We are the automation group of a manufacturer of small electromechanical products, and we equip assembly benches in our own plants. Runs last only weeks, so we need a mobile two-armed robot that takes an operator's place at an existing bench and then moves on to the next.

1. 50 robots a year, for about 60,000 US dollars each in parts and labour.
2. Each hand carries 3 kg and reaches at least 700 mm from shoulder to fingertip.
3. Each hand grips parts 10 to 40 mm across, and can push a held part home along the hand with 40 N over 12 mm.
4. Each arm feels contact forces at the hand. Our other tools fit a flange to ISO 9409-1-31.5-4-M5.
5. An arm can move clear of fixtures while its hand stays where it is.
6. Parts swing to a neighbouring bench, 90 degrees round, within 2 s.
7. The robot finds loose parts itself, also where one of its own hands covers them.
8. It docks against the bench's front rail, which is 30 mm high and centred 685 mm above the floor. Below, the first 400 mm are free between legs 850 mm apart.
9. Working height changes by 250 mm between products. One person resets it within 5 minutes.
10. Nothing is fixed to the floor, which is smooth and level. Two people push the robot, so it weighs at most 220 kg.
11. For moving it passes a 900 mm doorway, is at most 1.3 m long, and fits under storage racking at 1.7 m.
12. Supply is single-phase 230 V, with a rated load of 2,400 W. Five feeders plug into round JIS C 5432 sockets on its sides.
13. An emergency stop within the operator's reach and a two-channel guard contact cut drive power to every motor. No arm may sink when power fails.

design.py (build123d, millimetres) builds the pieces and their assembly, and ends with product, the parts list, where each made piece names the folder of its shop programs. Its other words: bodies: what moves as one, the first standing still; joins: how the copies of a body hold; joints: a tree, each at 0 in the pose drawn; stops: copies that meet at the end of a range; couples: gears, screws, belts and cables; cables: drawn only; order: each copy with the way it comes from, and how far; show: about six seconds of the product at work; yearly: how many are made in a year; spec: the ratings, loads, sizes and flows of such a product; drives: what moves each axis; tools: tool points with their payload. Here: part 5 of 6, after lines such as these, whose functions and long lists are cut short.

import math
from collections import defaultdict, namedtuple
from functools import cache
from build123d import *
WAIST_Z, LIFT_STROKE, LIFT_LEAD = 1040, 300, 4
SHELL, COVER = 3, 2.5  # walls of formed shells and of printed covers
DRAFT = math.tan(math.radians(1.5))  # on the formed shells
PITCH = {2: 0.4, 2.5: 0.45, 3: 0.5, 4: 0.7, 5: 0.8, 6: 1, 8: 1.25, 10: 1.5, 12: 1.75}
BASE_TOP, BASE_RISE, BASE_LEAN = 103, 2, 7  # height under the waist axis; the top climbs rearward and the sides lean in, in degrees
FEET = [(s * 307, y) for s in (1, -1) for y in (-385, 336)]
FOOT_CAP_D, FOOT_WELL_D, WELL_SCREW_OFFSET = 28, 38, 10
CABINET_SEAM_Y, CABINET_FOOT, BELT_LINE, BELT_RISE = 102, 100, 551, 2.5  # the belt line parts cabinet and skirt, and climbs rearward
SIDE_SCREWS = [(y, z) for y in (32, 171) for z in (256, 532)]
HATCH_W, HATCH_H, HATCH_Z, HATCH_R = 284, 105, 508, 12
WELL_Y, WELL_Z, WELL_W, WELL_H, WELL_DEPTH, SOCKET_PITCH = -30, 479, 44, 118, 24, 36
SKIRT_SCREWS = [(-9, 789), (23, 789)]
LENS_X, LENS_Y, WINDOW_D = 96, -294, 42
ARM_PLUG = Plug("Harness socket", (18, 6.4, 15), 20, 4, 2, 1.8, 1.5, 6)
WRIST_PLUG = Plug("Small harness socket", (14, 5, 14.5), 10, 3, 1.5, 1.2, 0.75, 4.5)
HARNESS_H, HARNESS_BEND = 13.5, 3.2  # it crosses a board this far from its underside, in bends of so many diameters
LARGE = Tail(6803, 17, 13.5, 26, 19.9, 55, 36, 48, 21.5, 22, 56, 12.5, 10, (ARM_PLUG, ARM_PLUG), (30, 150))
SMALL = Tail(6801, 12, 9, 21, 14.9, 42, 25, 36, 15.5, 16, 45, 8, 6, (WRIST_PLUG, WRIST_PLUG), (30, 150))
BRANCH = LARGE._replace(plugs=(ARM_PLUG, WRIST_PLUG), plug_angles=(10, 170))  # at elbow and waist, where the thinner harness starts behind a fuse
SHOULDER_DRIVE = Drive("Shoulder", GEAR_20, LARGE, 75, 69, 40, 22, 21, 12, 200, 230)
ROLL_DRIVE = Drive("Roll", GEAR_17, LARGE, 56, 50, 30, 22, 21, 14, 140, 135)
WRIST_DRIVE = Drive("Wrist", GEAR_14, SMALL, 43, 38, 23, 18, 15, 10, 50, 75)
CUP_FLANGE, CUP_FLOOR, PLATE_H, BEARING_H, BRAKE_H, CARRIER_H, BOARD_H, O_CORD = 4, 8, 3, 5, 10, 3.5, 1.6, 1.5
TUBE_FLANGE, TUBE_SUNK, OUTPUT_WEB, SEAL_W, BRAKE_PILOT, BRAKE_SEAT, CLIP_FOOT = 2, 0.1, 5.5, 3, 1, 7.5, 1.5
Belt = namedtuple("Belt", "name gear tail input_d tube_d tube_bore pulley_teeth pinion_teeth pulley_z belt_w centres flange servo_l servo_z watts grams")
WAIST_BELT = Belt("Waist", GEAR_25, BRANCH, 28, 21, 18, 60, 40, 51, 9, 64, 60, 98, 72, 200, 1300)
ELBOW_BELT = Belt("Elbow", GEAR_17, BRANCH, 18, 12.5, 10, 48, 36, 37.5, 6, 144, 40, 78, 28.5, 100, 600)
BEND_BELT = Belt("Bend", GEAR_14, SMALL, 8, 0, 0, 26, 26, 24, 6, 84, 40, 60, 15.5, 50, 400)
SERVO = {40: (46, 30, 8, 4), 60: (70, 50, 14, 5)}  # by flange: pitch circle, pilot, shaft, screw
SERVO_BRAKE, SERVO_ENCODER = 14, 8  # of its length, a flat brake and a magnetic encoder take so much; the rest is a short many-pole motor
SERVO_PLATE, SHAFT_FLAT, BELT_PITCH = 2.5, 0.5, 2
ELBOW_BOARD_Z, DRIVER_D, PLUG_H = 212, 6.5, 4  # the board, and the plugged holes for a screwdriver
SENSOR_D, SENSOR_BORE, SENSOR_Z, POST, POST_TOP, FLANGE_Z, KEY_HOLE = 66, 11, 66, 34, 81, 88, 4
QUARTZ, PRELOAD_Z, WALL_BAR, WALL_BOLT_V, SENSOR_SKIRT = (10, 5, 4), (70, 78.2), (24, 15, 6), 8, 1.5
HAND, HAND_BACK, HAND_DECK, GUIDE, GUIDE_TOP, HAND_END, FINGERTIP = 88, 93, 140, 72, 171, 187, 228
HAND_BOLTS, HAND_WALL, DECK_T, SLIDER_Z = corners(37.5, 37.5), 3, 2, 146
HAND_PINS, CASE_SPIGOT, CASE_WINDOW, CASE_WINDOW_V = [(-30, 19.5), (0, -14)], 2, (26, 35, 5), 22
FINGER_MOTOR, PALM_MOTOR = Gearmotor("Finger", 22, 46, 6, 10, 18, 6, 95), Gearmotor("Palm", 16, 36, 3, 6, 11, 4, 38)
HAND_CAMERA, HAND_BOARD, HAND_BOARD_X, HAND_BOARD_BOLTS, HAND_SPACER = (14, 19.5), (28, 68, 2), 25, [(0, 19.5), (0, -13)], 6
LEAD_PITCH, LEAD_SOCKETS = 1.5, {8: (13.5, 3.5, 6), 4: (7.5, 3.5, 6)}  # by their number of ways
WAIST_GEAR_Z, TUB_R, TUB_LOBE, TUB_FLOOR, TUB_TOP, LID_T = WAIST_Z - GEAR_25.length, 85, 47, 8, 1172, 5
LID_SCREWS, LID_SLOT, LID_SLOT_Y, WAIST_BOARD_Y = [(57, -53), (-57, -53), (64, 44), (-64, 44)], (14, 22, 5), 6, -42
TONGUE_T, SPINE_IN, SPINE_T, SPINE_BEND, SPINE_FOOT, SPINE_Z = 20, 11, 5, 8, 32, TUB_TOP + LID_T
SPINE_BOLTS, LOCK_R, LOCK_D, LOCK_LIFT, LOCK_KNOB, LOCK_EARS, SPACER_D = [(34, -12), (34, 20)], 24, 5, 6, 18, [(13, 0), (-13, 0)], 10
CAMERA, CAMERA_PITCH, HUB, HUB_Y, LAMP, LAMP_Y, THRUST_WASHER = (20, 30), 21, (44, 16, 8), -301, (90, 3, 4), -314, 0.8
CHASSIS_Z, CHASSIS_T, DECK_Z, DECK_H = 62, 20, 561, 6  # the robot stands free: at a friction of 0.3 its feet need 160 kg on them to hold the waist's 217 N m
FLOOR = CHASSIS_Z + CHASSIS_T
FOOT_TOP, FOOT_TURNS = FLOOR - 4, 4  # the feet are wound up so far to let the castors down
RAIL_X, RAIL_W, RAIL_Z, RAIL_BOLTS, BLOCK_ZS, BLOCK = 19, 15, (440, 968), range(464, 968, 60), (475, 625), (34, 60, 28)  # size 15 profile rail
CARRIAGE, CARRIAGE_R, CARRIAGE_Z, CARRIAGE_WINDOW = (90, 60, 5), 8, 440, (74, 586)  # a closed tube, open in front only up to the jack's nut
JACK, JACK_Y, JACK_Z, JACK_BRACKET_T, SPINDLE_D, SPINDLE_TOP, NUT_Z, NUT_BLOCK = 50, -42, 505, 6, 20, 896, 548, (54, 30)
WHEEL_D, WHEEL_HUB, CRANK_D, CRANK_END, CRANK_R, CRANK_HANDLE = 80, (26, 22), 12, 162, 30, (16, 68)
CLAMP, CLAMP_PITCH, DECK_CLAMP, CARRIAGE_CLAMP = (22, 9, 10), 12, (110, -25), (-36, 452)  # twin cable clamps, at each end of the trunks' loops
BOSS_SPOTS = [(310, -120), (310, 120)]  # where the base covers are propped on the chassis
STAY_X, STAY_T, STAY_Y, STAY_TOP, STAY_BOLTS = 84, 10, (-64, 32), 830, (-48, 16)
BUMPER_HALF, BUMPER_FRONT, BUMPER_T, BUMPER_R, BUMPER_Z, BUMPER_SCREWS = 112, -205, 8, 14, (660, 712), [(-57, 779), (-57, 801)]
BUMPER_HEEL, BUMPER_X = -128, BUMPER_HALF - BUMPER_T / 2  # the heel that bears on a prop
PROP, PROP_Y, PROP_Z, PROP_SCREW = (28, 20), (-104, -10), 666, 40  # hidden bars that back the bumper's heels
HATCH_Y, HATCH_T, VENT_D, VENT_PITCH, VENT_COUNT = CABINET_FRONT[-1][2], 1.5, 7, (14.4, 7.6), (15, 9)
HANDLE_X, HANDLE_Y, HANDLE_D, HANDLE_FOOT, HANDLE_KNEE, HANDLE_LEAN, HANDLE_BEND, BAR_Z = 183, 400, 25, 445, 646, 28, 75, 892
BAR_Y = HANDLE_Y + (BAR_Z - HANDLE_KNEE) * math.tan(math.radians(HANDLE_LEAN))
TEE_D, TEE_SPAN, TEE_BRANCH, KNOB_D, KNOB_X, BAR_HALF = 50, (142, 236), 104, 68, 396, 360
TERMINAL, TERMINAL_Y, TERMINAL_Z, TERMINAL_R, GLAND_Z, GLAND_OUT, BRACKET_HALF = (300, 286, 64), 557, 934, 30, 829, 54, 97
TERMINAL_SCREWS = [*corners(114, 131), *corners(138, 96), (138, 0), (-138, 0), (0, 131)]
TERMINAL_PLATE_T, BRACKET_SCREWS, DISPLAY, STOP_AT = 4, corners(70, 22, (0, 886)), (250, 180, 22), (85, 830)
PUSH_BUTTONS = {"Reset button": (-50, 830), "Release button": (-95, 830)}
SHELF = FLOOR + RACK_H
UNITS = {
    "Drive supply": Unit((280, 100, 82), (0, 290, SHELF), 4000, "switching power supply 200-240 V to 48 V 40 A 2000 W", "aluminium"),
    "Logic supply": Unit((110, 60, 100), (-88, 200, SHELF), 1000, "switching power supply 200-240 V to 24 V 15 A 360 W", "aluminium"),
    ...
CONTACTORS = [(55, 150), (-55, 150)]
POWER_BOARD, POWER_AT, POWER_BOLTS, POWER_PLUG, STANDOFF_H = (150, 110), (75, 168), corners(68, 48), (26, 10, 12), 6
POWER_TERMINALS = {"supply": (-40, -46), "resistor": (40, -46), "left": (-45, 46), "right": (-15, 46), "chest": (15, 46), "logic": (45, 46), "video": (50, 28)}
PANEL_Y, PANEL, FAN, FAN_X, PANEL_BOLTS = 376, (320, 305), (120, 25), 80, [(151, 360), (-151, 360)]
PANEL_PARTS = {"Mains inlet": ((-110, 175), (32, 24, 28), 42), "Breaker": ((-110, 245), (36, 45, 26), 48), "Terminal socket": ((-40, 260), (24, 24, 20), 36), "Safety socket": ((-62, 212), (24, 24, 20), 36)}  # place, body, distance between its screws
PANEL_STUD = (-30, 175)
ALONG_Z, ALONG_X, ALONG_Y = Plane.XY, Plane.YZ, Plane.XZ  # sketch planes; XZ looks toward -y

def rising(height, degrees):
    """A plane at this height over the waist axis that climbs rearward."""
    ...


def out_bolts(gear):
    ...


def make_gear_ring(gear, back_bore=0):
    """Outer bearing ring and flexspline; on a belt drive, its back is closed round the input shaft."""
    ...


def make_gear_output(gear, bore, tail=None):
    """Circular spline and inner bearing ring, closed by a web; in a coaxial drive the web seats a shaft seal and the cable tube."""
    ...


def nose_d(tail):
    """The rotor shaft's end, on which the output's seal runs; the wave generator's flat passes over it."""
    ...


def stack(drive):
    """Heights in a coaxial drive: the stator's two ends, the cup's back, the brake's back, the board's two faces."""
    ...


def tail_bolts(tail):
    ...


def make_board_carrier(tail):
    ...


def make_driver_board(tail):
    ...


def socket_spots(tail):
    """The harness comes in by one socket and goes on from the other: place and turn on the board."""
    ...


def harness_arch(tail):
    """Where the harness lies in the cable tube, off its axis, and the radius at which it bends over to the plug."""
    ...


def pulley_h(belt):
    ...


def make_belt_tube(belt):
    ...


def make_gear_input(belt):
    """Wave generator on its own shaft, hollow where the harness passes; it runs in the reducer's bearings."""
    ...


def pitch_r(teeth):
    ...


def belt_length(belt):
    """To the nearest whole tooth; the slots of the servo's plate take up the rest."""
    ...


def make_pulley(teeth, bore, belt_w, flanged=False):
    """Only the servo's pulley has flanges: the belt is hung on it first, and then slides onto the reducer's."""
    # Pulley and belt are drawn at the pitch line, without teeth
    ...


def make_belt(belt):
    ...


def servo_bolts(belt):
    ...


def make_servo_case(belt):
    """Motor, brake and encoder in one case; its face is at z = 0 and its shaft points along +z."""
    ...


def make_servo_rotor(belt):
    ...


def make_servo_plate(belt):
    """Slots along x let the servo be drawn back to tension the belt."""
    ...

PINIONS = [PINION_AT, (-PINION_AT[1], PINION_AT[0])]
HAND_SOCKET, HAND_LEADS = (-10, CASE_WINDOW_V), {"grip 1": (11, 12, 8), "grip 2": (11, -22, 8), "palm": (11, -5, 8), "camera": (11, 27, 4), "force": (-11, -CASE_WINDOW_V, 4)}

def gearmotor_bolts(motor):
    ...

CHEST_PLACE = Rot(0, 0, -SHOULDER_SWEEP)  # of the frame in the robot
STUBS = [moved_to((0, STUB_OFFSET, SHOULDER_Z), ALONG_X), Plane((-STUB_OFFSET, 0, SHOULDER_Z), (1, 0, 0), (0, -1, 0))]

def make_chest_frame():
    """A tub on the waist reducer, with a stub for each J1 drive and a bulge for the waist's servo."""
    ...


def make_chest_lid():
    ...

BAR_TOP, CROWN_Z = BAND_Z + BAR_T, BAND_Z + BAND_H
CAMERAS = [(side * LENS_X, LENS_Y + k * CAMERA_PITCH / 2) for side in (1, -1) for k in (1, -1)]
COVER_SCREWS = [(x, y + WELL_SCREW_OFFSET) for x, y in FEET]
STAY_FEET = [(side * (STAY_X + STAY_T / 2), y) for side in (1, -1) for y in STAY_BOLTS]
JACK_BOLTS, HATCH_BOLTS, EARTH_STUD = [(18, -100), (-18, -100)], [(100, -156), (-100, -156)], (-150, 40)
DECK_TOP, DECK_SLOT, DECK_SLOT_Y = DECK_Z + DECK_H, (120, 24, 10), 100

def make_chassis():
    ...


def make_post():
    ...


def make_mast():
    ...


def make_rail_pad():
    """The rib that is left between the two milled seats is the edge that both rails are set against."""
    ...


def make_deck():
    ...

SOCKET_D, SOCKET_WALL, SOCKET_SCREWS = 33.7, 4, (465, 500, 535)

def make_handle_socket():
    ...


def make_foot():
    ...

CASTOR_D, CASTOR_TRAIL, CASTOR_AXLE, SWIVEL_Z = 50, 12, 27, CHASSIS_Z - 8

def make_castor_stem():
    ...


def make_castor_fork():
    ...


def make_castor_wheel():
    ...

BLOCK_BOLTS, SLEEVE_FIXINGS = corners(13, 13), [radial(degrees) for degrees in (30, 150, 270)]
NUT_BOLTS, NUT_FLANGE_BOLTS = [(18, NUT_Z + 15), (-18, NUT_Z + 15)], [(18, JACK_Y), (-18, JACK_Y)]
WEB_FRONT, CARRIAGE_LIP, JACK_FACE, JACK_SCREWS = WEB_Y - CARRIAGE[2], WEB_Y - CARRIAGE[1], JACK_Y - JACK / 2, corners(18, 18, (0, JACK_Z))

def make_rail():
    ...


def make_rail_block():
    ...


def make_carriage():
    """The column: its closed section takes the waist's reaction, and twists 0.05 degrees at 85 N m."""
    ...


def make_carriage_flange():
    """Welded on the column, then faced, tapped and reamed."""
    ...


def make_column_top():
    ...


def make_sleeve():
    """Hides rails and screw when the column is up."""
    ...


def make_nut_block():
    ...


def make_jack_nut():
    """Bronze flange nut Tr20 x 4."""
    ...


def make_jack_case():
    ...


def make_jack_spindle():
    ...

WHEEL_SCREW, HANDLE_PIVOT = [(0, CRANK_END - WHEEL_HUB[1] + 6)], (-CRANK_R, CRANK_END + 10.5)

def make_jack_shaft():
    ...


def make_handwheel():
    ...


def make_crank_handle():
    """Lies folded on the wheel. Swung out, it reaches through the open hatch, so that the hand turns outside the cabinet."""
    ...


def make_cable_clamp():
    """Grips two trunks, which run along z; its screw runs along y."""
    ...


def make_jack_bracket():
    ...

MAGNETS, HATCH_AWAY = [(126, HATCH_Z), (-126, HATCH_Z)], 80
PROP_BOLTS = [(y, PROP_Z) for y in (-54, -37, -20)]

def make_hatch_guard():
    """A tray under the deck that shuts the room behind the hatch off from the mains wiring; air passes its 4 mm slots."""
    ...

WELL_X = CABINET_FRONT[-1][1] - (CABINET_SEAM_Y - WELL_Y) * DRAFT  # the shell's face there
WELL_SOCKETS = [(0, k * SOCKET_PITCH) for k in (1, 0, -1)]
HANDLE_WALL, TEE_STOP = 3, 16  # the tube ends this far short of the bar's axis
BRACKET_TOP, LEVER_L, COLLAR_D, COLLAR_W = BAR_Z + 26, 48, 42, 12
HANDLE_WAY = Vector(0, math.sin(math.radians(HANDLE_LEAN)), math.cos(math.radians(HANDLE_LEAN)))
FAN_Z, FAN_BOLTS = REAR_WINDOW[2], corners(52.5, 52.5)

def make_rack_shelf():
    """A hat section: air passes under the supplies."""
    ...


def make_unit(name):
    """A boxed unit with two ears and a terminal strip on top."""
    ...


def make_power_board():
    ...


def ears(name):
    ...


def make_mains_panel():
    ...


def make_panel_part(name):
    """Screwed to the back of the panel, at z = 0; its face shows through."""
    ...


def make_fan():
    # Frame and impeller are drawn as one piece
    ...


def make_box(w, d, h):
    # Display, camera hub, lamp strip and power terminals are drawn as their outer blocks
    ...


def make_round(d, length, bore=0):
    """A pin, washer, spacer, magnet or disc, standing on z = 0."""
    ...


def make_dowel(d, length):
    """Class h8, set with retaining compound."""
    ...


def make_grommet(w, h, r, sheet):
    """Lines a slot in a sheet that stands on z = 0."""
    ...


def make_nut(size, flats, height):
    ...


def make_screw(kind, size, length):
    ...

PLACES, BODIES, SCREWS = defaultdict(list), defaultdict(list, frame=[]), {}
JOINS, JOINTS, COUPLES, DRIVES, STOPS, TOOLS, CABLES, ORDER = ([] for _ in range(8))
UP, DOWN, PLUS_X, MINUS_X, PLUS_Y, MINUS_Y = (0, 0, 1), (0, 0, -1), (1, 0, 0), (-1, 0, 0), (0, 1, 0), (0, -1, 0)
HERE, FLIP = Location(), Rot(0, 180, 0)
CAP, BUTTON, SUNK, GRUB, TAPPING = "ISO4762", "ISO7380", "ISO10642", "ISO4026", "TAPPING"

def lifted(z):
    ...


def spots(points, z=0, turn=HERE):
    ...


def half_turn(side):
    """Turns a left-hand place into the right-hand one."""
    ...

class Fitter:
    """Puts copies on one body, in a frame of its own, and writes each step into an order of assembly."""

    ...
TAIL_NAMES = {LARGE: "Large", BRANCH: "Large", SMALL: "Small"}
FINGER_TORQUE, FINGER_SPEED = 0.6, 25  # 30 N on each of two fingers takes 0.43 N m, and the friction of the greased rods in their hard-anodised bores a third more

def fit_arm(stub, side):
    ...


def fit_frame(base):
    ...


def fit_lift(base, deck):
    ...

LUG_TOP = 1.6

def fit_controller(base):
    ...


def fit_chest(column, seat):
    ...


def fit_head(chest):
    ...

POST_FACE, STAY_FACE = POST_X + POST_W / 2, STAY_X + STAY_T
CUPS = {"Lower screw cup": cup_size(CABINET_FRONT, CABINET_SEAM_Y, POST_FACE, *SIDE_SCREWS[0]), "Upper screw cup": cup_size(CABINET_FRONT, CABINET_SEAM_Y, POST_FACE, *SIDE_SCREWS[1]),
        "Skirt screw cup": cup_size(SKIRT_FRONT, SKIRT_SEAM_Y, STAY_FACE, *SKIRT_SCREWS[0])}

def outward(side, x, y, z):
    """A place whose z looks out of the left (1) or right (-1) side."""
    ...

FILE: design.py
def fit_shell(base, name, way, face, cups, travel, wells=False):
    """Bonds a shell's cups and wells on the bench, slides it on and screws it down."""
    bench = base.aside()
    shell = bench.put(name)
    for side in (1, -1):
        for cup, (y, z) in cups:
            bench.at(outward(side, face, y, z)).put(cup, UP, 46, glue=shell)
        if wells:
            well, count = bench.at(Pos(side * WELL_X, WELL_Y, WELL_Z) * Rot(0, 0, -side * math.degrees(DRAFT)) * outward(side, 0, 0, 0)), 3 if side > 0 else 2
            well.put(f"Socket well {'left' if side > 0 else 'right'}", DOWN, 8, glue=shell)
            well.put_all("User socket", UP, 40, spots(WELL_SOCKETS[:count], 3 - WELL_DEPTH))
            well.put_all("Socket nut", DOWN, 16, spots(WELL_SOCKETS[:count], -WELL_DEPTH, FLIP))
    base.bring(bench, name.lower(), way, travel)
    for side in (1, -1):
        base.screws(CAP, 4, 8, side * (face + 3), [at for _, at in cups], ALONG_X, side, 52)


def fit_handle(base):
    bar_at = Pos(0, BAR_Y, BAR_Z)
    handle, terminal = base.aside(), base.aside(Pos(0, TERMINAL_Y) * Rot(0, 0, 180) * Rot(90, 0, 0))
    depth = TERMINAL[2]
    case = terminal.put("Terminal case")
    terminal.put("Display", DOWN, 65, Pos(0, TERMINAL_Z + 28, depth - SHELL - DISPLAY[2]), glue=case)
    terminal.put("Stop button", UP, 44, Pos(*STOP_AT, depth))
    for name, at in PUSH_BUTTONS.items():
        terminal.put(name, UP, 44, Pos(*at, depth))
    terminal.put_all("Stop button nut", DOWN, 65, spots([STOP_AT, *PUSH_BUTTONS.values()], depth - SHELL, FLIP))
    back = terminal.aside()
    back.put("Terminal plate")
    back.put("Cable gland", DOWN, 14, Pos(0, GLAND_Z) * FLIP)
    back.put("Gland nut", UP, 10, Pos(0, GLAND_Z, TERMINAL_PLATE_T))
    terminal.bring(back, "terminal plate", DOWN, 12)
    terminal.screws(TAPPING, 2.9, 13, 0, [(u, TERMINAL_Z + v) for u, v in TERMINAL_SCREWS], way=-1)
    handle.put("Terminal bracket")
    lever, collar = (handle.at(Pos(x, BAR_Y, BAR_Z) * ALONG_X.location) for x in (-BRACKET_HALF - COLLAR_W, BRACKET_HALF))
    arm = lever.put("Tilt lever", DOWN, 5)
    lever.screws(CAP, 5, 25, COLLAR_W + 6, [(0, -LEVER_L)])
    lever.put("Lever knob", DOWN, 10, Pos(0, -LEVER_L) * FLIP)
    handle.bring(terminal, "terminal", PLUS_Y, 50)
    handle.screws(CAP, 4, 10, 5 - TERMINAL_Y, BRACKET_SCREWS, ALONG_Y)
    bar = handle.put("Handle bar", PLUS_X, 2 * BAR_HALF, bar_at)
    ring = collar.put("Bar collar", UP, 270)
    collar.screws(GRUB, 6, 8, -HANDLE_D / 2 - 8, [(0, COLLAR_W / 2)], ALONG_X, -1, glue=ring)
    far_wall = math.sqrt((HANDLE_D / 2 - HANDLE_WALL) ** 2 - 2.3**2)  # where the screw's flat tip meets it
    lever.screws(GRUB, 6, 30, far_wall - 30, [(0, COLLAR_W / 2)], ALONG_X, -1, glue=arm)
    for side in (1, -1):
        handle.put("Bar spacer", (side, 0, 0), 260, bar_at * Pos(side * (BRACKET_HALF + COLLAR_W), 0) * Rot(0, side * 90, 0))
        tee = handle.put("Tee", (side, 0, 0), 225, bar_at * Pos(side * HANDLE_X, 0) * Rot(-HANDLE_LEAN, 0, 0) * half_turn(side), glue=bar)
        handle.put("Grip", (side, 0, 0), 130, bar_at * Rot(0, side * 90, 0), glue=bar)
        handle.put("Handle tube", tuple(-HANDLE_WAY), 95, Pos(side * HANDLE_X, HANDLE_Y), glue=tee)
    base.bring(handle, "handle", UP, 130)
    for side in (1, -1):
        base.at(outward(-side, -HANDLE_X, HANDLE_Y, 0)).screws(GRUB, 4, 5, HANDLE_D / 2 + 5, [(0, z) for z in SOCKET_SCREWS])

def fit_casing(base):
    base.put_all("Stay", UP, 10, [Pos(STAY_X, 0), Pos(-STAY_FACE, 0)])
    base.screws(CAP, 6, 16, DECK_Z, STAY_FEET, way=-1)
    for side in (1, -1):
        prop = base.put("Bumper prop", (side, 0, 0), 10, Pos(side * BUMPER_X - PROP[0] / 2, 0))
        base.screws(CAP, 6, 40, side * (STAY_FACE + PROP[0]), PROP_BOLTS, ALONG_X, side)
        base.screws(GRUB, 8, PROP_SCREW, -BUMPER_HEEL, [(side * BUMPER_X, PROP_Z)], ALONG_Y, glue=prop)
    hatch = base.aside()
    frame = hatch.put("Hatch frame")
    magnets = hatch.at(ALONG_Y.location).put_all("Magnet", DOWN, 5, spots(MAGNETS, -HATCH_Y - HATCH_T - 2), glue=frame)
    base.bring(hatch, "hatch frame", MINUS_Y, 45)
    base.screws(CAP, 4, 8, DECK_Z - 2, HATCH_BOLTS, way=-1, travel=120)
    for half, way, at in zip(("front", "rear"), (MINUS_Y, PLUS_Y), SKIRT_SCREWS):
        fit_shell(base, f"Skirt {half}", way, STAY_FACE, [("Skirt screw cup", at)], 430)
    fit_handle(base)
    for half, way, at in (("front", tuple(-rising(0, BELT_RISE).y_dir), SIDE_SCREWS[:2]), ("rear", PLUS_Y, SIDE_SCREWS[2:])):
        fit_shell(base, f"Cabinet {half}", way, POST_FACE, list(zip(CUPS, at)), 330, half == "front")
    for side, name in ((1, "left"), (-1, "right")):
        bench = base.aside()
        cover = bench.put(f"Base cover {name}")
        feet = [(x, y) for x, y in FEET if x * side > 0]
        for (x, _), (foot_x, _), end in zip(BOSS_SPOTS, feet, ("Front", "Rear")):
            bench.put(f"{end} cover boss", DOWN, 90, Pos(side * x, 0), glue=cover)
            bench.put(f"{end} foot well", DOWN, 90, Pos(foot_x, 0), glue=cover)
        base.bring(bench, f"base cover {name}", path=[(0, 0, 66), (side * 400, 0, 0)])
        base.screws(BUTTON, 4, 8, FLOOR + 2, [(x, y) for x, y in COVER_SCREWS if x * side > 0], travel=45)
        base.put_all("Foot cap", UP, 6, [Pos(x, y, BASE_TOP + y * math.tan(math.radians(BASE_RISE)) - SHELL) for x, y in feet], press=cover)
    base.put("Bumper", MINUS_Y, 170)
    for side in (1, -1):
        base.at(outward(side, STAY_FACE, 0, 0)).put_all("Bumper spacer", PLUS_Y, 24, spots([(side * y, z) for y, z in BUMPER_SCREWS]))
        base.screws(CAP, 6, 25, side * BUMPER_HALF, BUMPER_SCREWS, ALONG_X, side, 40)
    door = base.aside(Pos(0, HATCH_Y + HATCH_T, HATCH_Z) * Rot(90, 0, 0), "hatch")
    plate = door.put("Hatch")
    door.put("Hatch pull", UP, 5, lifted(HATCH_T), glue=plate)
    base.bring(door, "hatch", MINUS_Y, 10)
    door.joint("hatch", "slide", "frame", range=[0, HATCH_AWAY], loose=True, holds_by=[magnets[0], plate])  # it sticks to two magnets, and is taken off to crank the lift


BASE = Fitter("frame")
COLUMN, WAIST_SEAT = fit_lift(BASE, fit_frame(BASE))
fit_controller(BASE)
CHEST_FITTER, WAIST_BOARD = fit_chest(COLUMN, WAIST_SEAT)
fit_casing(BASE)
HEAD_FITTER = fit_head(CHEST_FITTER)
ARMS = [fit_arm(CHEST_FITTER.at(CHEST_PLACE * stub.location), side) for stub, side in zip(STUBS, (1, -1))]


# ================================================================ cables
def cable(d, *legs, finish="black rubber", bends=3.6):
    """A cable through the corners of its legs, each leg a fitter and points in its frame. Corners are rounded to so many diameters where there is room."""
    bodies, points = zip(*((fitter.body, Vector(fitter.point(*p))) for fitter, *leg in legs for p in leg))
    runs = [b - a for a, b in zip(points, points[1:])]
    ways = [run.normalized() for run in runs]
    tans = [0, *(math.tan(math.radians(a.get_angle(b)) / 2) for a, b in zip(ways, ways[1:])), 0]
    through = [(bodies[0], points[0], ways[0])]
    for k in range(1, len(runs)):
        if tans[k] < 0.02:
            through.append((bodies[k], points[k], ways[k]))
            continue
        r = min(bends * d, *(0.98 * runs[j].length / (tans[j] + tans[j + 1]) for j in (k - 1, k)))
        apex = points[k] + (ways[k] - ways[k - 1]).normalized() * r * (math.hypot(1, tans[k]) - 1)
        arc = [(points[k] - ways[k - 1] * r * tans[k], ways[k - 1]), (apex, (ways[k - 1] + ways[k]).normalized()), (points[k] + ways[k] * r * tans[k], ways[k])]
        through += [(bodies[k], *spot) for spot in (arc if tans[k] > 0.3 else arc[::2]) if (spot[0] - through[-1][1]).length > d / 4]
    through = [spot for spot in through if (spot[1] - points[-1]).length > d / 4] + [(bodies[-1], points[-1], ways[-1])]
    CABLES.append({"d": d, "finish": finish, "through": [[body, [round(v, 2) for v in p], [round(v, 3) for v in way]] for body, p, way in through]})


# The corners of each length of harness, in the frame of the link that it crosses.
HARNESS_WAYS = {
    "shoulder": [(0, 0, -104), (0, 0, -95), (-25, -4, -64), (-50, -16, -30), (-60, -24, -19)],
    "barrel": [(0, 0, 18), (0, 0, 24), (6, -7, 47)],
    "upper arm": [(-2, 0, 90), (-2, 0, 115), (68, 0, 114), (68, 26, 180)],
    "to elbow": [(72, -14, 250), (73, 0, 283), (56, 0, 283)],
    "elbow": [(0, 0, 18), (0, 0, 0), (8, -13, -19)],
    "forearm": [(0, 0, 102), (0, 0, 130), (-26, 16, 146)],
    "to wrist": [(-36, -8, 198), (-44, -4, 212), (-44, 0, 240), (-44, 0, 261)],
    "wrist": [(-6, -1, -28), (-13, -3, -18), (-18, -8, 0)],
    "hand": [(0, 0, 58), (0, 0, 98), (20, 14, 102)],
}


def harness(plug, *legs):
    cable(plug.cable_d, *legs, bends=HARNESS_BEND)


def socket(board, tail, k, way):
    """The leg that ends in a board's first or second plug, coming from a direction as the plug sees it."""
    plug = tail.plugs[k]
    mouth = Vector(way[0] * plug.size[0] / 2, way[1] * plug.size[1] / 2, plug.size[2] if way[2] else HARNESS_H - BOARD_H)
    return board.at(socket_spots(tail)[k]), tuple(mouth)


def into_tube(board, tail):
    """From a coaxial drive's second plug, through its clip and over into its hollow shaft."""
    lane, r = harness_arch(tail)
    return board.at(Rot(0, 0, tail.plug_angles[1])), (tail.board_d / 2 - 5 - tail.plugs[1].size[1] / 2, 0, HARNESS_H), (lane, 0, HARNESS_H), (lane, 0, HARNESS_H - r - 6)


def wire_arm(links, boards):
    (shoulder, barrel, upper, elbow, fork, wrist, hand), (j1, j2, j3, j4, j5, j6, j7, hand_board) = links, boards
    way = HARNESS_WAYS
    for board, drive in zip((j1, j2, j3, j5, j7), (SHOULDER_DRIVE, SHOULDER_DRIVE, ROLL_DRIVE, WRIST_DRIVE, WRIST_DRIVE)):
        _, stator_z, _, _, board_z, _ = stack(drive)
        cable(3, (board, (0, -drive.tail.lead_r, 0), (0, -drive.tail.lead_r, board_z - stator_z)))
        for x, finish in ((5, "red plastic"), (6.2, "black plastic")):
            cable(1, (board, (x, 2.6 - drive.tail.lead_r, 0), (x, 2.6 - drive.tail.lead_r, -CARRIER_H)), finish=finish)
    harness(ARM_PLUG, into_tube(j1, LARGE), (shoulder, *way["shoulder"]), socket(j2, LARGE, 0, MINUS_X))
    harness(ARM_PLUG, into_tube(j2, LARGE), (barrel, *way["barrel"]), socket(j3, LARGE, 0, PLUS_Y))
    harness(ARM_PLUG, into_tube(j3, LARGE), (upper, *way["upper arm"]), socket(j4, BRANCH, 0, MINUS_X))
    harness(WRIST_PLUG, socket(j4, BRANCH, 1, MINUS_X), (upper, *way["to elbow"]), (elbow, *way["elbow"]), socket(j5, SMALL, 0, UP))
    harness(WRIST_PLUG, into_tube(j5, SMALL), (fork, *way["forearm"]), socket(j6, SMALL, 0, MINUS_X))
    harness(WRIST_PLUG, socket(j6, SMALL, 1, MINUS_X), (fork, *way["to wrist"]), (wrist, *way["wrist"]), socket(j7, SMALL, 0, PLUS_Y))
    harness(WRIST_PLUG, into_tube(j7, SMALL), (hand, *way["hand"]), (hand_board, (*HAND_SOCKET, BOARD_H + WRIST_PLUG.size[2])))
    cable(3, (upper, (49.6, 20, 196), (57, 25, 186), (56, 27, 154), (20, 31, 153), (8, 20, 150)))
    cable(3, (fork, (-41.4, 0, 155.5), (-30, 0, 158), (-19.5, 0, 165)))
    wire_hand(hand, hand_board)


def wire_hand(hand, board):
    """Motors and camera are plugged in on the bench; harness and force sensor through the case's windows."""
    plug = lambda name, rise=9: (board, *((*HAND_LEADS[name][:2], BOARD_H + LEAD_SOCKETS[8][2] + z) for z in (rise, 0)))
    (x1, y1), (x2, y2), r = *PINIONS, FINGER_MOTOR.d / 2
    cable(2.5, (hand, (x1 + r, y1, 108), (13, 16, 110)), plug("grip 1", 5), finish="grey plastic")
    cable(2.5, (hand, (x2, y2 - r, 104), (x2, -30, 104), (13, -26, 106)), plug("grip 2"), finish="grey plastic")
    cable(2, (hand, (PALM_MOTOR.d / 2, 0, 108), (14, -4, 110)), plug("palm"), finish="grey plastic")
    cable(2, (hand, (*HAND_CAMERA, GUIDE_TOP), (*HAND_CAMERA, HAND_DECK - 2), (6, 26, 133), (0, 33, 113), (14, 28, 111)), plug("camera", 5))
    for angle in (0, 90, 180, 270):  # flat four-core leads, which meet in one plug
        over_post = (19, -3.2, (sum(PRELOAD_Z) + QUARTZ[1]) / 2), (19, -3.2, POST_TOP + 0.5), (3.6, 0, POST_TOP + 0.5), (3.6, 0, HAND_BACK + 2)
        cable(0.6, (hand.at(Rot(0, 0, angle)), *over_post), (hand, (12, -8, HAND_BACK + 3), (33, -CASE_WINDOW_V, 100)), plug("force"), finish="orange plastic")


def top_of(name, x=0, y=0, rise=0, at=None):
    """A point on or over a unit's terminal strip."""
    unit = UNITS[name]
    u, v = at or unit.at[:2]
    return u + x, v + y, unit.at[2] + unit.size[2] + rise


def power_plug(name, rise=0, x=0):
    u, v = POWER_TERMINALS[name]
    return POWER_AT[0] + u + x, POWER_AT[1] + v, SHELF + STANDOFF_H + BOARD_H + POWER_PLUG[2] + rise


def panel_plug(name, x=0, out=0):
    (u, z), (_, _, depth), _ = PANEL_PARTS[name]
    return u + x, PANEL_Y - depth - out, z


def arch(d, a, b, z, finish="black rubber"):
    """From one terminal up to a height, across, and down onto another."""
    cable(d, (BASE, a, (*a[:2], z), (*b[:2], z), b), finish=finish)


def through_deck(d, a, x, b, under, over, finish="black rubber", *by_way_of):
    """From a terminal below the deck, through its slot, to one above it."""
    cable(d, (BASE, a, (*a[:2], under), *by_way_of, (x, DECK_SLOT_Y, under + 60), (x, DECK_SLOT_Y, over), (*b[:2], over), b), finish=finish)


def wire_cabinet():
    first, second = (dict(at=at) for at in CONTACTORS)
    for x, colour in ((-7, "brown plastic"), (7, "blue plastic")):
        cable(3, (BASE, panel_plug("Mains inlet", x), (x - 110, 336, 204), (x - 110, 334, 222), (x - 110, 350, 236)), finish=colour)
        cable(3, (BASE, panel_plug("Breaker", x), panel_plug("Breaker", x, 30), top_of("Mains filter", x - 20, 0, 88), top_of("Mains filter", x - 20)), finish=colour)
    for x, colour in ((-7, "brown plastic"), (0, "green plastic"), (7, "blue plastic")):
        arch(3, top_of("Mains filter", x + 25), top_of("Drive supply", x - 60), 232, colour)
        arch(3, top_of("Mains filter", x + 5), top_of("Logic supply", x - 5), 226, colour)
    cable(3, (BASE, (-126, 355, 175), (-150, 355, 175), (-168, 330, 150), (-168, 90, 150), (EARTH_STUD[0] - 4, EARTH_STUD[1] + 14, FLOOR + 10), (EARTH_STUD[0], EARTH_STUD[1] + 5, FLOOR + LUG_TOP)), finish="green plastic")
    (x, z), y = PANEL_STUD, PANEL_Y - LUG_TOP
    cable(3, (BASE, (-94, 355, z), (x - 24, 362, z), (x - 5, y, z)), finish="green plastic")
    cable(3, (BASE, (x, y, z + 5), (x, 358, z + 30), (x - 40, 320, 245), top_of("Mains filter", -20, 0, 88), top_of("Mains filter", -20)), finish="green plastic")
    through_deck(8, top_of("Drive supply", 110), 48, top_of("Contactor", 14, **first), 400, 700, "red plastic")
    arch(8, top_of("Contactor", -14, **first), top_of("Contactor", 14, **second), 690, "red plastic")
    through_deck(8, power_plug("supply", x=-7), -48, top_of("Contactor", -14, **second), 300, 700, "red plastic")
    arch(8, power_plug("supply", x=7), top_of("Drive supply", 45), 235)  # the 48 V return, 10 mm2 like the red lead
    cable(5, (BASE, power_plug("resistor"), power_plug("resistor", 230), (30, 100, 480), (30, 100, 600), (0, 130, 600), (0, 182, 600), (75, 190, 606), (75, 250, 612), top_of("Braking resistor", 60, 0, 25), top_of("Braking resistor", 60)))
    arch(4, top_of("Logic supply", 40), top_of("Backup battery", -38), 275)
    arch(4, top_of("Backup battery", 6), power_plug("logic", x=-4), 215)
    through_deck(3, power_plug("logic", x=-10), 18, top_of("Safety relay", 20), 380, 676, "orange plastic")
    through_deck(3, top_of("Computer", -45), -4, top_of("Safety relay", -4), 330, 672, "grey plastic", (-52, 84, 345))
    cable(4, (BASE, top_of("Logic supply", -40), top_of("Logic supply", -40, 0, 60), (-100, 20, 272), top_of("Computer", -100, 0, 70), top_of("Computer", -100)))
    cable(4, (BASE, top_of("Computer", 110), top_of("Computer", 110, 0, 40), (128, 60, 242), (128, 170, 242), (126, power_plug("logic")[1], 180), (126, *power_plug("logic")[1:])), finish="grey plastic")
    cable(4, (BASE, top_of("Computer", 90), top_of("Computer", 90, 0, 50), (*power_plug("video")[:2], 252), power_plug("video")), finish="grey plastic")
    cable(2.5, (BASE, top_of("Logic supply", 20), top_of("Logic supply", 20, 0, 50), (0, 330, 262), (FAN_X - FAN[0] / 2, 362, 262)))
    through_deck(3, top_of("Logic supply", 30), -14, top_of("Safety relay", -30), 420, 668)
    cable(2.5, (BASE, top_of("Braking resistor", -18), top_of("Braking resistor", -18, 0, 30), top_of("Safety relay", -18, 26, 22), top_of("Safety relay", -18, 0, 22), top_of("Safety relay", -18)))
    for way, at in ((1, first), (-1, second)):
        arch(2.5, top_of("Safety relay", way * 38), top_of("Contactor", **at), 664)
    cable(4, (BASE, panel_plug("Terminal socket", 5), panel_plug("Terminal socket", 5, 30), (8, 100, 500), (8, 100, 664), top_of("Safety relay", 8, 0, 37), top_of("Safety relay", 8)))
    cable(4, (BASE, panel_plug("Safety socket"), panel_plug("Safety socket", 0, 50), (-24, 100, 470), (-24, 100, 600), (-12, 130, 610), (-12, 186, 655), top_of("Safety relay", -11, 0, 28), top_of("Safety relay", -11)), finish="yellow plastic")
    cable(5, (BASE, panel_plug("Terminal socket", -5), panel_plug("Terminal socket", -5, 20), (-60, 240, 290), (-60, 20, 290), top_of("Computer", -60, 0, 88), top_of("Computer", -60)), finish="grey plastic")
    (x, z), gland = PANEL_PARTS["Terminal socket"][0], (0, TERMINAL_Y - GLAND_OUT)
    cable(12, (BASE, (*gland, GLAND_Z - 22), (*gland, 520), (x, 470, z + 70), (x, 460, z), (x, PANEL_Y + 2, z)))
    core = lambda x, y: ((x, gland[1], GLAND_Z - 22), (x, gland[1], GLAND_Z), (x, TERMINAL_Y + y, GLAND_Z))
    cable(4, (BASE, *core(1.5, 26), (1.5, TERMINAL_Y + 26, 900), (1.5, TERMINAL_Y + TERMINAL[2] - SHELL - DISPLAY[2], 930)))
    cable(2.5, (BASE, *core(-2, 32), (11 - STOP_AT[0], TERMINAL_Y + 32, STOP_AT[1])))
    for (x, z), y in zip(PUSH_BUTTONS.values(), (16, 14)):
        cable(2.5, (BASE, *core(4, y), (-x, TERMINAL_Y + y, z), (-x, TERMINAL_Y + TERMINAL[2] - 40, z)))
    for side, count in ((1, 3), (-1, 2)):
        for k, (_, z) in enumerate(WELL_SOCKETS[:count]):
            x = side * (140 - 8 * k)
            cable(4, (BASE, (side * (WELL_X - WELL_DEPTH - 13), WELL_Y, WELL_Z + z), (x + side * -12 * (2 - k), WELL_Y, WELL_Z + z), top_of("Computer", x, 0, 60), top_of("Computer", x)), finish="grey plastic")


def wire_trunk(name, side, lane, in_tube, *legs):
    """From the power board to its clamp under the deck, down a hanging loop to its clamp in the column, and up inside this through the waist. Lane 1 is the outer loop."""
    plug, (u, v), shift = power_plug(name), in_tube, lane * CLAMP_PITCH / 2
    fixed_x, x, y = side * (DECK_CLAMP[0] + shift), side * (CARRIAGE[0] / 2 - CARRIAGE[2] - CLAMP[1] / 2), CARRIAGE_CLAMP[0] - shift
    drop, high, low = DECK_CLAMP[1] - 32, DECK_Z - CLAMP[1] / 2, 300 - shift
    harness(ARM_PLUG, (BASE, plug, (*plug[:2], 500 + shift), (fixed_x, 120, high), (fixed_x, drop, high), (fixed_x, drop, low), (x, y, low)),
            (COLUMN, (x, y, CARRIAGE_CLAMP[1] - 10), (x, y, 860), (2 * u, y + v, 922), (1.5 * u, v - 20, 948), (u, v, 975), (u, v, 1062)), *legs)


def wire_chest():
    (left, left_boards), (right, right_boards) = ARMS
    wire_trunk("left", 1, 1, (4, -2.5), (CHEST_FITTER, (4, -2.5, 1125)), socket(left_boards[0], LARGE, 0, UP))
    wire_trunk("right", -1, 1, (-4, -2.5), (CHEST_FITTER, (-4, -2.5, 1125)), socket(right_boards[0], LARGE, 0, UP))
    wire_trunk("chest", 1, -1, (0, 4.5), (CHEST_FITTER, (0, 4.5, 1150)), socket(WAIST_BOARD, BRANCH, 0, PLUS_X))
    cable(4, (CHEST_FITTER, (-12, -22, 1166.9), (-18, -4, 1152), (-18, WAIST_BELT.centres - WAIST_BELT.flange / 2, 1152)))
    cable(4, socket(WAIST_BOARD, BRANCH, 1, MINUS_X), (CHEST_FITTER, (16, -12, 1155), (0, 8, 1160), (0, 8, 1290), (0, -40, 1362), (0, -130, 1400), (0, -160, 1386.5), (0, -196, 1387), (15, -218, 1412)),
          (HEAD_FITTER, (17, -226, 1430), (17, -270, 1428), (17, HUB_Y + HUB[1] / 2, BAR_TOP + 4)))
    for x, y in CAMERAS:
        side = math.copysign(1, x)
        cable(2, (HEAD_FITTER, (side * HUB[0] / 2, HUB_Y + (y - LENS_Y) / 3, BAR_TOP + 4), (side * 60, HUB_Y + 4 + (y - LENS_Y) / 3, BAR_TOP + 6), (x - side * CAMERA[0] / 2, y, BAR_TOP + 16)))
    for x, finish in ((-3, "red plastic"), (3, "black plastic")):
        cable(1.2, (HEAD_FITTER, (x, HUB_Y - HUB[1] / 2, BAR_TOP + 2), (x, LAMP_Y + LAMP[1] / 2, BAR_TOP + 2)), finish=finish)
    for arm in ARMS:
        wire_arm(*arm)


wire_cabinet()
wire_chest()


# ================================================================ list of pieces
WHITE, BLUE, BLACK, ANODISED = "#eceae8 paint", "#1c2a9c paint", "black plastic", "black anodised"
AL_BAR, AL_SHEET, AL_CAST, STEEL, STAINLESS, NYLON = "aluminium 6061-T6", "aluminium 5052-H32", "aluminium A356", "mild steel S235", "stainless steel 304", "PA12"
PIECES = {}


def made(material, finish, *names):
    for name in names:
        PIECES[name] = {"folder": name.lower().replace(" ", "_"), "material": material, "finish": finish}


def bought(name, title, finish="steel", grams=None, threads=(), **more):
    PIECES[name] = {"bought": title, "finish": finish} | ({"grams": grams} if grams else {}) | ({"threads": list(threads)} if threads else {}) | more


def threads(size, face, end, at=((0, 0),), on=ALONG_Z, male=False, pitch=None):
    point = lambda u, v, z: [round(c, 4) for c in on.from_local_coords((u, v, z))]
    return [{"male": male, "d": size, "pitch": pitch or PITCH[size], "from": point(u, v, face), "to": point(u, v, end)} for u, v in at]


made("ABS", WHITE, "Base cover left", "Base cover right", "Cabinet front", "Cabinet rear", "Skirt front", "Skirt rear")
made(NYLON, WHITE, "Chest front left", "Chest front right", "Chest rear left", "Chest rear right", "Neck left", "Neck right", "Head crown", "Head tray")
made(NYLON, WHITE, "Shoulder hood", "Hub lid", "Arm cover", "Elbow cover", "Belt cover", "Cable cheek", "Hatch pull")
made(NYLON, "grey plastic", *CUPS, "Socket well left", "Socket well right", "Front cover boss", "Rear cover boss", "Front foot well", "Rear foot well")
made(NYLON, "grey plastic", "Large board carrier", "Small board carrier", "Large harness clip", "Small harness clip")
made(AL_BAR, "aluminium", *(f"{d.name} cable tube" for d in (SHOULDER_DRIVE, ROLL_DRIVE, WRIST_DRIVE, WAIST_BELT, ELBOW_BELT)))
made(NYLON, BLUE, "Joint cap", "Tee", "Grip", "Terminal case", "Terminal bracket", "Bar spacer")
made(NYLON, "#4c9a2a plastic", "Lamp band")
made(AL_CAST, WHITE, "Chest frame", "Shoulder", "Barrel", "Upper arm", "Elbow", "Fork", "Wrist")
made(STEEL, "dark grey paint", "Chassis", "Post", "Mast", "Rail pad", "Deck", "Handle socket")
made(STEEL, "zinc steel", "Jack bracket", "Hatch frame", "Hatch guard", "Mains panel", "Waist servo plate", "Elbow servo plate", "Bend servo plate")
made(STEEL, WHITE, "Hatch")
made(STAINLESS, "stainless steel", "Handle tube", "Handle bar", "Sensor wall")
made(AL_SHEET, "aluminium", "Rack shelf", "Chest lid", "Spine left", "Spine right", "Camera bar", "Tilt lever", "Carriage flange")
made(AL_SHEET, WHITE, "Bumper", "Wrist plate", "Wrist lid")
made(AL_SHEET, BLUE, "Terminal plate")
made(AL_SHEET, ANODISED, "Motor deck", "Hand panel")
made("rubber", "black rubber", "Finger pad")
made(AL_BAR, "aluminium", "Carriage", "Column top", "Nut block", "Stay", "Bumper prop", "Head tongue", "Sensor base", "Sensor cover", "Hand back")
made(AL_BAR, WHITE, "Sleeve")
made(AL_BAR, ANODISED, "Hand case", "Guide block", "Slider", "Finger", "Palm")
made("steel C45", "blackened steel", "Rack", "Guide rod", "Lower pinion", "Upper pinion")
made("FR4", "green plastic", "Large driver board", "Branch driver board", "Small driver board", "Hand driver board", "Power board")

for drive in (SHOULDER_DRIVE, ROLL_DRIVE, WRIST_DRIVE):
    made(AL_BAR, "aluminium", f"{drive.name} motor cup", f"{drive.name} front plate")
    made("steel C45", "steel", f"{drive.name} rotor shaft")
    motor = f"frameless servo motor {drive.stator_d} mm 48 V {drive.watts} W"
    bought(f"{drive.name} stator", motor, "copper", round(0.8 * drive.grams))
    bought(f"{drive.name} rotor", motor, "steel", round(0.2 * drive.grams))
    bought(f"{drive.name} O-ring", f"ORING {drive.stator_d}x{O_CORD}", "black rubber")
for drive in (SHOULDER_DRIVE, ROLL_DRIVE, WRIST_DRIVE, WAIST_BELT, ELBOW_BELT, BEND_BELT):
    gear, belted = drive.gear, isinstance(drive, Belt)
    reducer = f"strain wave reducer size {gear.size}, full length, {gear.ratio}:1, with crossed-roller bearing and seal" + ", with input shaft" * belted
    share = 0.22 if belted else 0.09  # of the reducer's mass, in what turns with the motor
    bought(f"{drive.name} reducer ring", reducer, grams=round(0.35 * gear.grams))
    bought(f"{drive.name} reducer output", reducer, grams=round((0.65 - share) * gear.grams), threads=threads(gear.out_m, gear.length, gear.length - gear.out_m - 4, out_bolts(gear)))
    bought(f"{drive.name} {'reducer input' if belted else 'wave generator'}", reducer, grams=round(share * gear.grams))
for belt in (WAIST_BELT, ELBOW_BELT, BEND_BELT):
    servo = f"short brushless DC servo motor {belt.flange} x {belt.servo_l - SERVO_BRAKE - SERVO_ENCODER} mm 48 V {belt.watts} W with flat brake, magnetic absolute encoder and keyed socket"
    bought(f"{belt.name} servo", servo, BLACK, round(0.8 * belt.grams), threads(SERVO[belt.flange][3], 0, -9, servo_bolts(belt)))
    bought(f"{belt.name} servo rotor", servo, grams=round(0.2 * belt.grams))
    for name, teeth, bore in (("pulley", belt.pulley_teeth, belt.input_d), ("servo pulley", belt.pinion_teeth, SERVO[belt.flange][2])):
        set_screw = threads(3, pitch_r(teeth), bore / 2, [(0, pulley_h(belt) / 2)], ALONG_X)
        bought(f"{belt.name} {name}", f"timing pulley {BELT_PITCH} mm pitch, {teeth} teeth, bore {bore}, for a {belt.belt_w} mm belt", "aluminium", threads=set_screw, material="aluminium")
    bought(f"{belt.name} belt", f"timing belt {BELT_PITCH} mm pitch, {belt.belt_w} mm wide, {belt_length(belt)} long", "black rubber", material="rubber")
for tail, torque, grams in ((LARGE, 1, 110), (SMALL, 0.3, 55)):
    brake = f"spring-applied brake {tail.brake_d} mm {torque} N m 24 V"
    bought(f"{TAIL_NAMES[tail]} brake", brake, "blackened steel", grams, threads(2.5, -BRAKE_H, -4, tail_bolts(tail)))
    bought(f"{TAIL_NAMES[tail]} brake disc", brake, grams=grams // 8)
    bought(f"{TAIL_NAMES[tail]} encoder ring", f"magnetic encoder ring {tail.ring_d} mm, two tracks", BLACK, 3)
    for ring in ("outer", "inner"):
        bought(f"Bearing {tail.bearing} {ring} ring", f"BEARING {tail.bearing}")
    bought(f"{TAIL_NAMES[tail]} bearing spring", f"slotted disc spring washer for a {tail.bearing_d} mm bore, 40 N", material="spring steel", flexible=True)
    for d in (tail.shaft_d, nose_d(tail)):
        bought(f"Shaft seal {d}", f"radial shaft seal {d} x {d + 2 * SEAL_W} x {SEAL_W}, NBR", "black rubber", 1, material="rubber")
for plug in (ARM_PLUG, WRIST_PLUG):
    bought(plug.name, f"keyed socket with latched crimp plug: two contacts 48 V {plug.amps} A for {plug.section} mm2, five of 3 A", "white plastic", 3)
for ways in LEAD_SOCKETS:
    bought(f"Lead socket {ways}", f"keyed {ways}-way socket with plug, {LEAD_PITCH} mm pitch, 50 V 1 A", "white plastic", 1)
bought("Power terminal", "keyed power socket with plug, 48 V 40 A", "green plastic", 6)
for motor, output in ((FINGER_MOTOR, f"{FINGER_TORQUE} N m"), (PALM_MOTOR, "M4 lead screw")):
    title = f"brushless gear motor {motor.d} x {motor.length} mm 24 V {motor.watts} W with Hall sensors, {output}"
    bought(f"{motor.name} gearmotor", title, grams=motor.grams - 3, threads=threads(2, 0, -3.5, gearmotor_bolts(motor)))
    bought(f"{motor.name} gearmotor shaft", title, grams=3, threads=threads(4, 3, GUIDE_TOP - HAND_DECK - 1, male=True) * (motor is PALM_MOTOR))
PIECES["Palm"]["threads"] = threads(4, SLIDER_Z, SLIDER_Z + 8)
bought("Quartz package", "three-axis quartz force element with three charge amplifiers and a converter, read and reset over I2C", "white plastic", 2)
for name, size in (("Sensor bush", "11 x 9 x 19"), ("Hand bush", "11 x 9 x 11"), ("Camera bush", "4.5 x 3 x 31")):
    bought(name, f"nylon cable bush {size}", "white plastic", material="PA6")
bought("Hand camera", "colour camera module 5 V 1 W", BLACK, 6)
bought("Head camera", "colour camera 5 V 2 W with M12 lens", BLACK, 30)
bought("Camera hub", "four-port camera hub 24 V to 5 V 10 W, with lamp output", BLACK, 12)
bought("Lamp strip", "green LED strip 24 V 1 W", "white plastic", 2)
bought("Window", "filter glass 42 x 1.5", "#15171a plastic", 5, material="glass")
bought("Head lock", "flanged indexing plunger with spring and pull knob, 5 mm pin", grams=30)
bought("Head lock pin", PIECES["Head lock"]["bought"], "white plastic", 8)
bought("Thrust washer", "PTFE thrust washer 10.2 x 18", "white plastic", material="PTFE")
bought("Spine spacer", f"steel spacer {SPACER_D} x {2 * SPINE_IN} for M5")
bought("Board spacer", f"spacer 6 x {STANDOFF_H} for M3", "brass")
bought("Bumper spacer", "steel spacer 14 x 10 for M6")
bought("Bar collar", f"shaft collar {HANDLE_D} x {COLLAR_D} x {COLLAR_W}", "stainless steel", threads=threads(6, -HANDLE_D / 2, -COLLAR_D / 2, [(0, COLLAR_W / 2)], ALONG_X))
bought("Lever knob", "knurled nut M5, 14 x 18", "stainless steel", threads=threads(5, 0, 18))
bought("Earth lug", "ring terminal M5", "brass")
bought("Toothed washer", "toothed lock washer DIN 6797 A5.3")
bought("Nut M5", "ISO4032 M5")
bought("Nut M3", "ISO4032 M3")
bought("Hand board spacer", f"spacer 5 x {HAND_SPACER} for M2.5", "brass")
bought("Magnet", "MAGNET 10x2")
for size in ("2x10", "3x6", "5x10", "5x60", "6x20"):
    bought(f"Dowel {size}", f"ISO2338 {size}")
bought("Levelling foot", "levelling foot M12 with hexagon recess and locking patch, 70 mm, 5 kN", BLACK, 260, threads(12, 22, FOOT_TOP, male=True))
bought("Foot cap", f"ribbed rubber hole plug {FOOT_CAP_D} mm", "black rubber", 2, material="rubber")  # both plugs are drawn smooth over their ribs
bought("Hole plug", f"ribbed rubber hole plug {DRIVER_D} mm", "white rubber", material="rubber")
castor = f"swivel castor {CASTOR_D} mm, 100 kg, stem M12"
bought("Castor stem", castor, "zinc steel", 70, threads(12, CHASSIS_Z, FLOOR - 2, male=True))
bought("Castor fork", castor, "zinc steel", 70)
bought("Castor wheel", castor, BLACK, 90)
bought("Rail", f"profile rail size {RAIL_W}, {RAIL_Z[1] - RAIL_Z[0]} long", grams=770)
bought("Rail block", "recirculating ball block for a size 15 rail", grams=180, threads=threads(4, BLOCK[2], BLOCK[2] - 7, BLOCK_BOLTS, ALONG_Y))
jack = f"screw jack 5 kN: bevel gearbox 1:1 and self-locking lead screw Tr{SPINDLE_D} x {LIFT_LEAD}, with nut and stop collars"
bought("Jack gearbox", jack, "aluminium", 600, threads(6, -JACK_FACE, -JACK_FACE - 11, JACK_SCREWS, ALONG_Y))
bought("Jack screw", jack, grams=900)
bought("Jack shaft", jack, grams=90)
bought("Jack nut", jack, "brass", 150, threads(4, NUT_Z, NUT_Z - 6, NUT_FLANGE_BOLTS))

bought("Handwheel", f"handwheel {WHEEL_D} mm with steel hub and a fold-away revolving handle with spring detent", BLACK, 130, threads(5, WHEEL_HUB[0] / 2, CRANK_D / 2, WHEEL_SCREW, ALONG_X))
bought("Crank handle", PIECES["Handwheel"]["bought"], BLACK, 30)
bought("Cable clamp", f"twin cable clamp for {ARM_PLUG.cable_d} mm cables", BLACK, material="PA6")
for name in ("Deck grommet", "Lid grommet"):
    bought(name, "rubber edge grommet, cut to length", "black rubber", material="rubber")
for name, unit in UNITS.items():
    bought(name, unit.bought, unit.finish, unit.grams)
bought("Fan", "fan 120 mm 24 V 4 W", BLACK, 180, threads(4, 0, -FAN[1], FAN_BOLTS))
for name, title in (("Mains inlet", "mains inlet IEC 60320 C20 250 V 16 A"), ("Breaker", "two-pole breaker switch 250 V 16 A"), ("Terminal socket", "keyed socket for the terminal, 24 V"), ("Safety socket", "keyed socket for guard and outside stop, two channels each, 24 V")):
    bought(name, title, BLACK, 50, threads(3, 0, -6, ears(name)))
bought("User socket", "round socket JIS C 5432, 24 V, with cap", "#2a2a2c plastic", 25, threads(16, 0, -16, male=True, pitch=1))
bought("Socket nut", "ring nut M16 x 1", threads=threads(16, 0, 3, pitch=1))
bought("Display", "touch panel 12 inch 24 V 15 W", BLACK, 1100)
bought("Stop button", "emergency stop button 22 mm, two break contacts 24 V", "red plastic", 50, threads(22, 0, -12, male=True, pitch=1))
bought("Reset button", "push button 22 mm, one make contact 24 V", "blue plastic", 35, threads(22, 0, -12, male=True, pitch=1))
bought("Release button", "hold-to-run push button 22 mm, make contact 24 V 6 A", "yellow plastic", 35, threads(22, 0, -12, male=True, pitch=1))
bought("Stop button nut", "ring nut M22 x 1", BLACK, 3, threads(22, 0, 5, pitch=1))
bought("Cable gland", "right-angle cable gland M20 x 1.5", BLACK, 30, threads(20, 0, -10, male=True, pitch=1.5))
bought("Gland nut", "ring nut M20 x 1.5", BLACK, 2, threads(20, 0, 5, pitch=1.5))
for name, (kind, size, length) in SCREWS.items():
    bought(name, f"{kind} {'M' * (kind != TAPPING)}{size}x{length}")


if __name__ == "__main__":
    assembly = Compound(children=[
        *[place * make_chassis() for place in PLACES["Chassis"]],  # Chassis
        *[place * make_post() for place in PLACES["Post"]],  # Post
        *[place * make_deck() for place in PLACES["Deck"]],  # Deck
        *[place * make_handle_socket() for place in PLACES["Handle socket"]],  # Handle socket
        *[place * make_mast() for place in PLACES["Mast"]],  # Mast
        *[place * make_rail_pad() for place in PLACES["Rail pad"]],  # Rail pad
        *[place * make_foot() for place in PLACES["Levelling foot"]],  # Levelling foot
        *[place * make_castor_stem() for place in PLACES["Castor stem"]],  # Castor stem
        *[place * make_castor_fork() for place in PLACES["Castor fork"]],  # Castor fork
        *[place * make_castor_wheel() for place in PLACES["Castor wheel"]],  # Castor wheel
        *[place * make_rail() for place in PLACES["Rail"]],  # Rail
        *[place * make_screw(CAP, 4, 16) for place in PLACES["Cap screw M4x16"]],  # Cap screw M4x16
        *[place * make_jack_spindle() for place in PLACES["Jack screw"]],  # Jack screw
        *[place * make_jack_shaft() for place in PLACES["Jack shaft"]],  # Jack shaft
        *[place * make_jack_nut() for place in PLACES["Jack nut"]],  # Jack nut
        *[place * make_jack_case() for place in PLACES["Jack gearbox"]],  # Jack gearbox
        *[place * make_jack_bracket() for place in PLACES["Jack bracket"]],  # Jack bracket
        *[place * make_screw(CAP, 6, 16) for place in PLACES["Cap screw M6x16"]],  # Cap screw M6x16
        *[place * make_screw(CAP, 6, 12) for place in PLACES["Cap screw M6x12"]],  # Cap screw M6x12
        *[place * make_hatch_guard() for place in PLACES["Hatch guard"]],  # Hatch guard
        *[place * make_screw(CAP, 4, 8) for place in PLACES["Cap screw M4x8"]],  # Cap screw M4x8
        *[place * make_handwheel() for place in PLACES["Handwheel"]],  # Handwheel
        *[place * make_crank_handle() for place in PLACES["Crank handle"]],  # Crank handle
        *[place * make_screw(GRUB, 5, 6) for place in PLACES["Set screw M5x6"]],  # Set screw M5x6
        *[place * make_cable_clamp() for place in PLACES["Cable clamp"]],  # Cable clamp
        *[place * make_screw(CAP, 3, 16) for place in PLACES["Cap screw M3x16"]],  # Cap screw M3x16
        *[place * make_grommet(*DECK_SLOT, DECK_H) for place in PLACES["Deck grommet"]],  # Deck grommet
        *[place * make_carriage() for place in PLACES["Carriage"]],  # Carriage
        *[place * make_carriage_flange() for place in PLACES["Carriage flange"]],  # Carriage flange
        *[place * make_dowel(6, 20) for place in PLACES["Dowel 6x20"]],  # Dowel 6x20
        *[place * make_nut_block() for place in PLACES["Nut block"]],  # Nut block
        *[place * make_screw(CAP, 5, 12) for place in PLACES["Cap screw M5x12"]],  # Cap screw M5x12
        *[place * make_rail_block() for place in PLACES["Rail block"]],  # Rail block
        *[place * make_screw(CAP, 4, 10) for place in PLACES["Cap screw M4x10"]],  # Cap screw M4x10
        *[place * make_screw(CAP, 3, 20) for place in PLACES["Cap screw M3x20"]],  # Cap screw M3x20
        *[place * make_nut(3, 5.5, 2.4) for place in PLACES["Nut M3"]],  # Nut M3
        *[place * make_screw(CAP, 4, 35) for place in PLACES["Cap screw M4x35"]],  # Cap screw M4x35
        *[place * make_column_top() for place in PLACES["Column top"]],  # Column top
        *[place * make_sleeve() for place in PLACES["Sleeve"]],  # Sleeve
        *[place * make_screw(BUTTON, 4, 10) for place in PLACES["Button screw M4x10"]],  # Button screw M4x10
        *[place * make_screw(CAP, 6, 20) for place in PLACES["Cap screw M6x20"]],  # Cap screw M6x20
        *[place * make_round(10, 0.6, 5.3) for place in PLACES["Toothed washer"]],  # Toothed washer
        *[place * make_round(10, 1, 5.3) for place in PLACES["Earth lug"]],  # Earth lug
        *[place * make_screw(CAP, 5, 8) for place in PLACES["Cap screw M5x8"]],  # Cap screw M5x8
        *[place * make_rack_shelf() for place in PLACES["Rack shelf"]],  # Rack shelf
        *[place * make_round(6, STANDOFF_H, 3.2) for place in PLACES["Board spacer"]],  # Board spacer
        *[place * make_power_board() for place in PLACES["Power board"]],  # Power board
        *[place * make_screw(CAP, 3, 12) for place in PLACES["Cap screw M3x12"]],  # Cap screw M3x12
        *[place * make_box(*POWER_PLUG) for place in PLACES["Power terminal"]],  # Power terminal
        *[place * make_unit("Drive supply") for place in PLACES["Drive supply"]],  # Drive supply
        *[place * make_screw(CAP, 4, 6) for place in PLACES["Cap screw M4x6"]],  # Cap screw M4x6
        *[place * make_unit("Logic supply") for place in PLACES["Logic supply"]],  # Logic supply
        *[place * make_unit("Backup battery") for place in PLACES["Backup battery"]],  # Backup battery
        *[place * make_unit("Mains filter") for place in PLACES["Mains filter"]],  # Mains filter
        *[place * make_unit("Computer") for place in PLACES["Computer"]],  # Computer
        *[place * make_unit("Contactor") for place in PLACES["Contactor"]],  # Contactor
        *[place * make_unit("Safety relay") for place in PLACES["Safety relay"]],  # Safety relay
        *[place * make_unit("Braking resistor") for place in PLACES["Braking resistor"]],  # Braking resistor
        *[place * make_mains_panel() for place in PLACES["Mains panel"]],  # Mains panel
        *[place * make_fan() for place in PLACES["Fan"]],  # Fan
        *[place * make_screw(BUTTON, 4, 12) for place in PLACES["Button screw M4x12"]],  # Button screw M4x12
        *[place * make_panel_part("Mains inlet") for place in PLACES["Mains inlet"]],  # Mains inlet
        *[place * make_screw(BUTTON, 3, 8) for place in PLACES["Button screw M3x8"]],  # Button screw M3x8
        *[place * make_panel_part("Breaker") for place in PLACES["Breaker"]],  # Breaker
        *[place * make_panel_part("Terminal socket") for place in PLACES["Terminal socket"]],  # Terminal socket
        *[place * make_panel_part("Safety socket") for place in PLACES["Safety socket"]],  # Safety socket
        *[place * make_screw(BUTTON, 5, 10) for place in PLACES["Button screw M5x10"]],  # Button screw M5x10
        *[place * make_nut(5, 8, 4.7) for place in PLACES["Nut M5"]],  # Nut M5
        *[place * make_belt_tube(WAIST_BELT) for place in PLACES["Waist cable tube"]],  # Waist cable tube
        *[place * make_gear_ring(WAIST_BELT.gear, WAIST_BELT.tube_d + 0.4) for place in PLACES["Waist reducer ring"]],  # Waist reducer ring
        *[place * make_gear_output(WAIST_BELT.gear, WAIST_BELT.input_d + 0.06) for place in PLACES["Waist reducer output"]],  # Waist reducer output
        *[place * make_gear_input(WAIST_BELT) for place in PLACES["Waist reducer input"]],  # Waist reducer input
        *[place * make_screw(CAP, 4, 20) for place in PLACES["Cap screw M4x20"]],  # Cap screw M4x20
        *[place * make_dowel(3, 6) for place in PLACES["Dowel 3x6"]],  # Dowel 3x6
        *[place * make_chest_frame() for place in PLACES["Chest frame"]],  # Chest frame
        *[place * make_screw(CAP, 5, 16) for place in PLACES["Cap screw M5x16"]],  # Cap screw M5x16
        *[place * make_pulley(WAIST_BELT.pulley_teeth, WAIST_BELT.input_d, WAIST_BELT.belt_w) for place in PLACES["Waist pulley"]],  # Waist pulley
        *[place * make_screw(GRUB, 3, 4) for place in PLACES["Set screw M3x4"]],  # Set screw M3x4
        *[place * make_servo_case(WAIST_BELT) for place in PLACES["Waist servo"]],  # Waist servo
        *[place * make_servo_rotor(WAIST_BELT) for place in PLACES["Waist servo rotor"]],  # Waist servo rotor
        *[place * make_servo_plate(WAIST_BELT) for place in PLACES["Waist servo plate"]],  # Waist servo plate
        *[place * make_screw(CAP, 5, 10) for place in PLACES["Cap screw M5x10"]],  # Cap screw M5x10
        *[place * make_pulley(WAIST_BELT.pinion_teeth, SERVO[WAIST_BELT.flange][2], WAIST_BELT.belt_w, True) for place in PLACES["Waist servo pulley"]],  # Waist servo pulley
        *[place * make_belt(WAIST_BELT) for place in PLACES["Waist belt"]],  # Waist belt
        *[place * make_chest_lid() for place in PLACES["Chest lid"]],  # Chest lid
        *[place * make_grommet(*LID_SLOT, LID_T) for place in PLACES["Lid grommet"]],  # Lid grommet
        *[place * make_board_carrier(LARGE) for place in PLACES["Large board carrier"]],  # Large board carrier
        *[place * make_driver_board(BRANCH) for place in PLACES["Branch driver board"]],  # Branch driver board
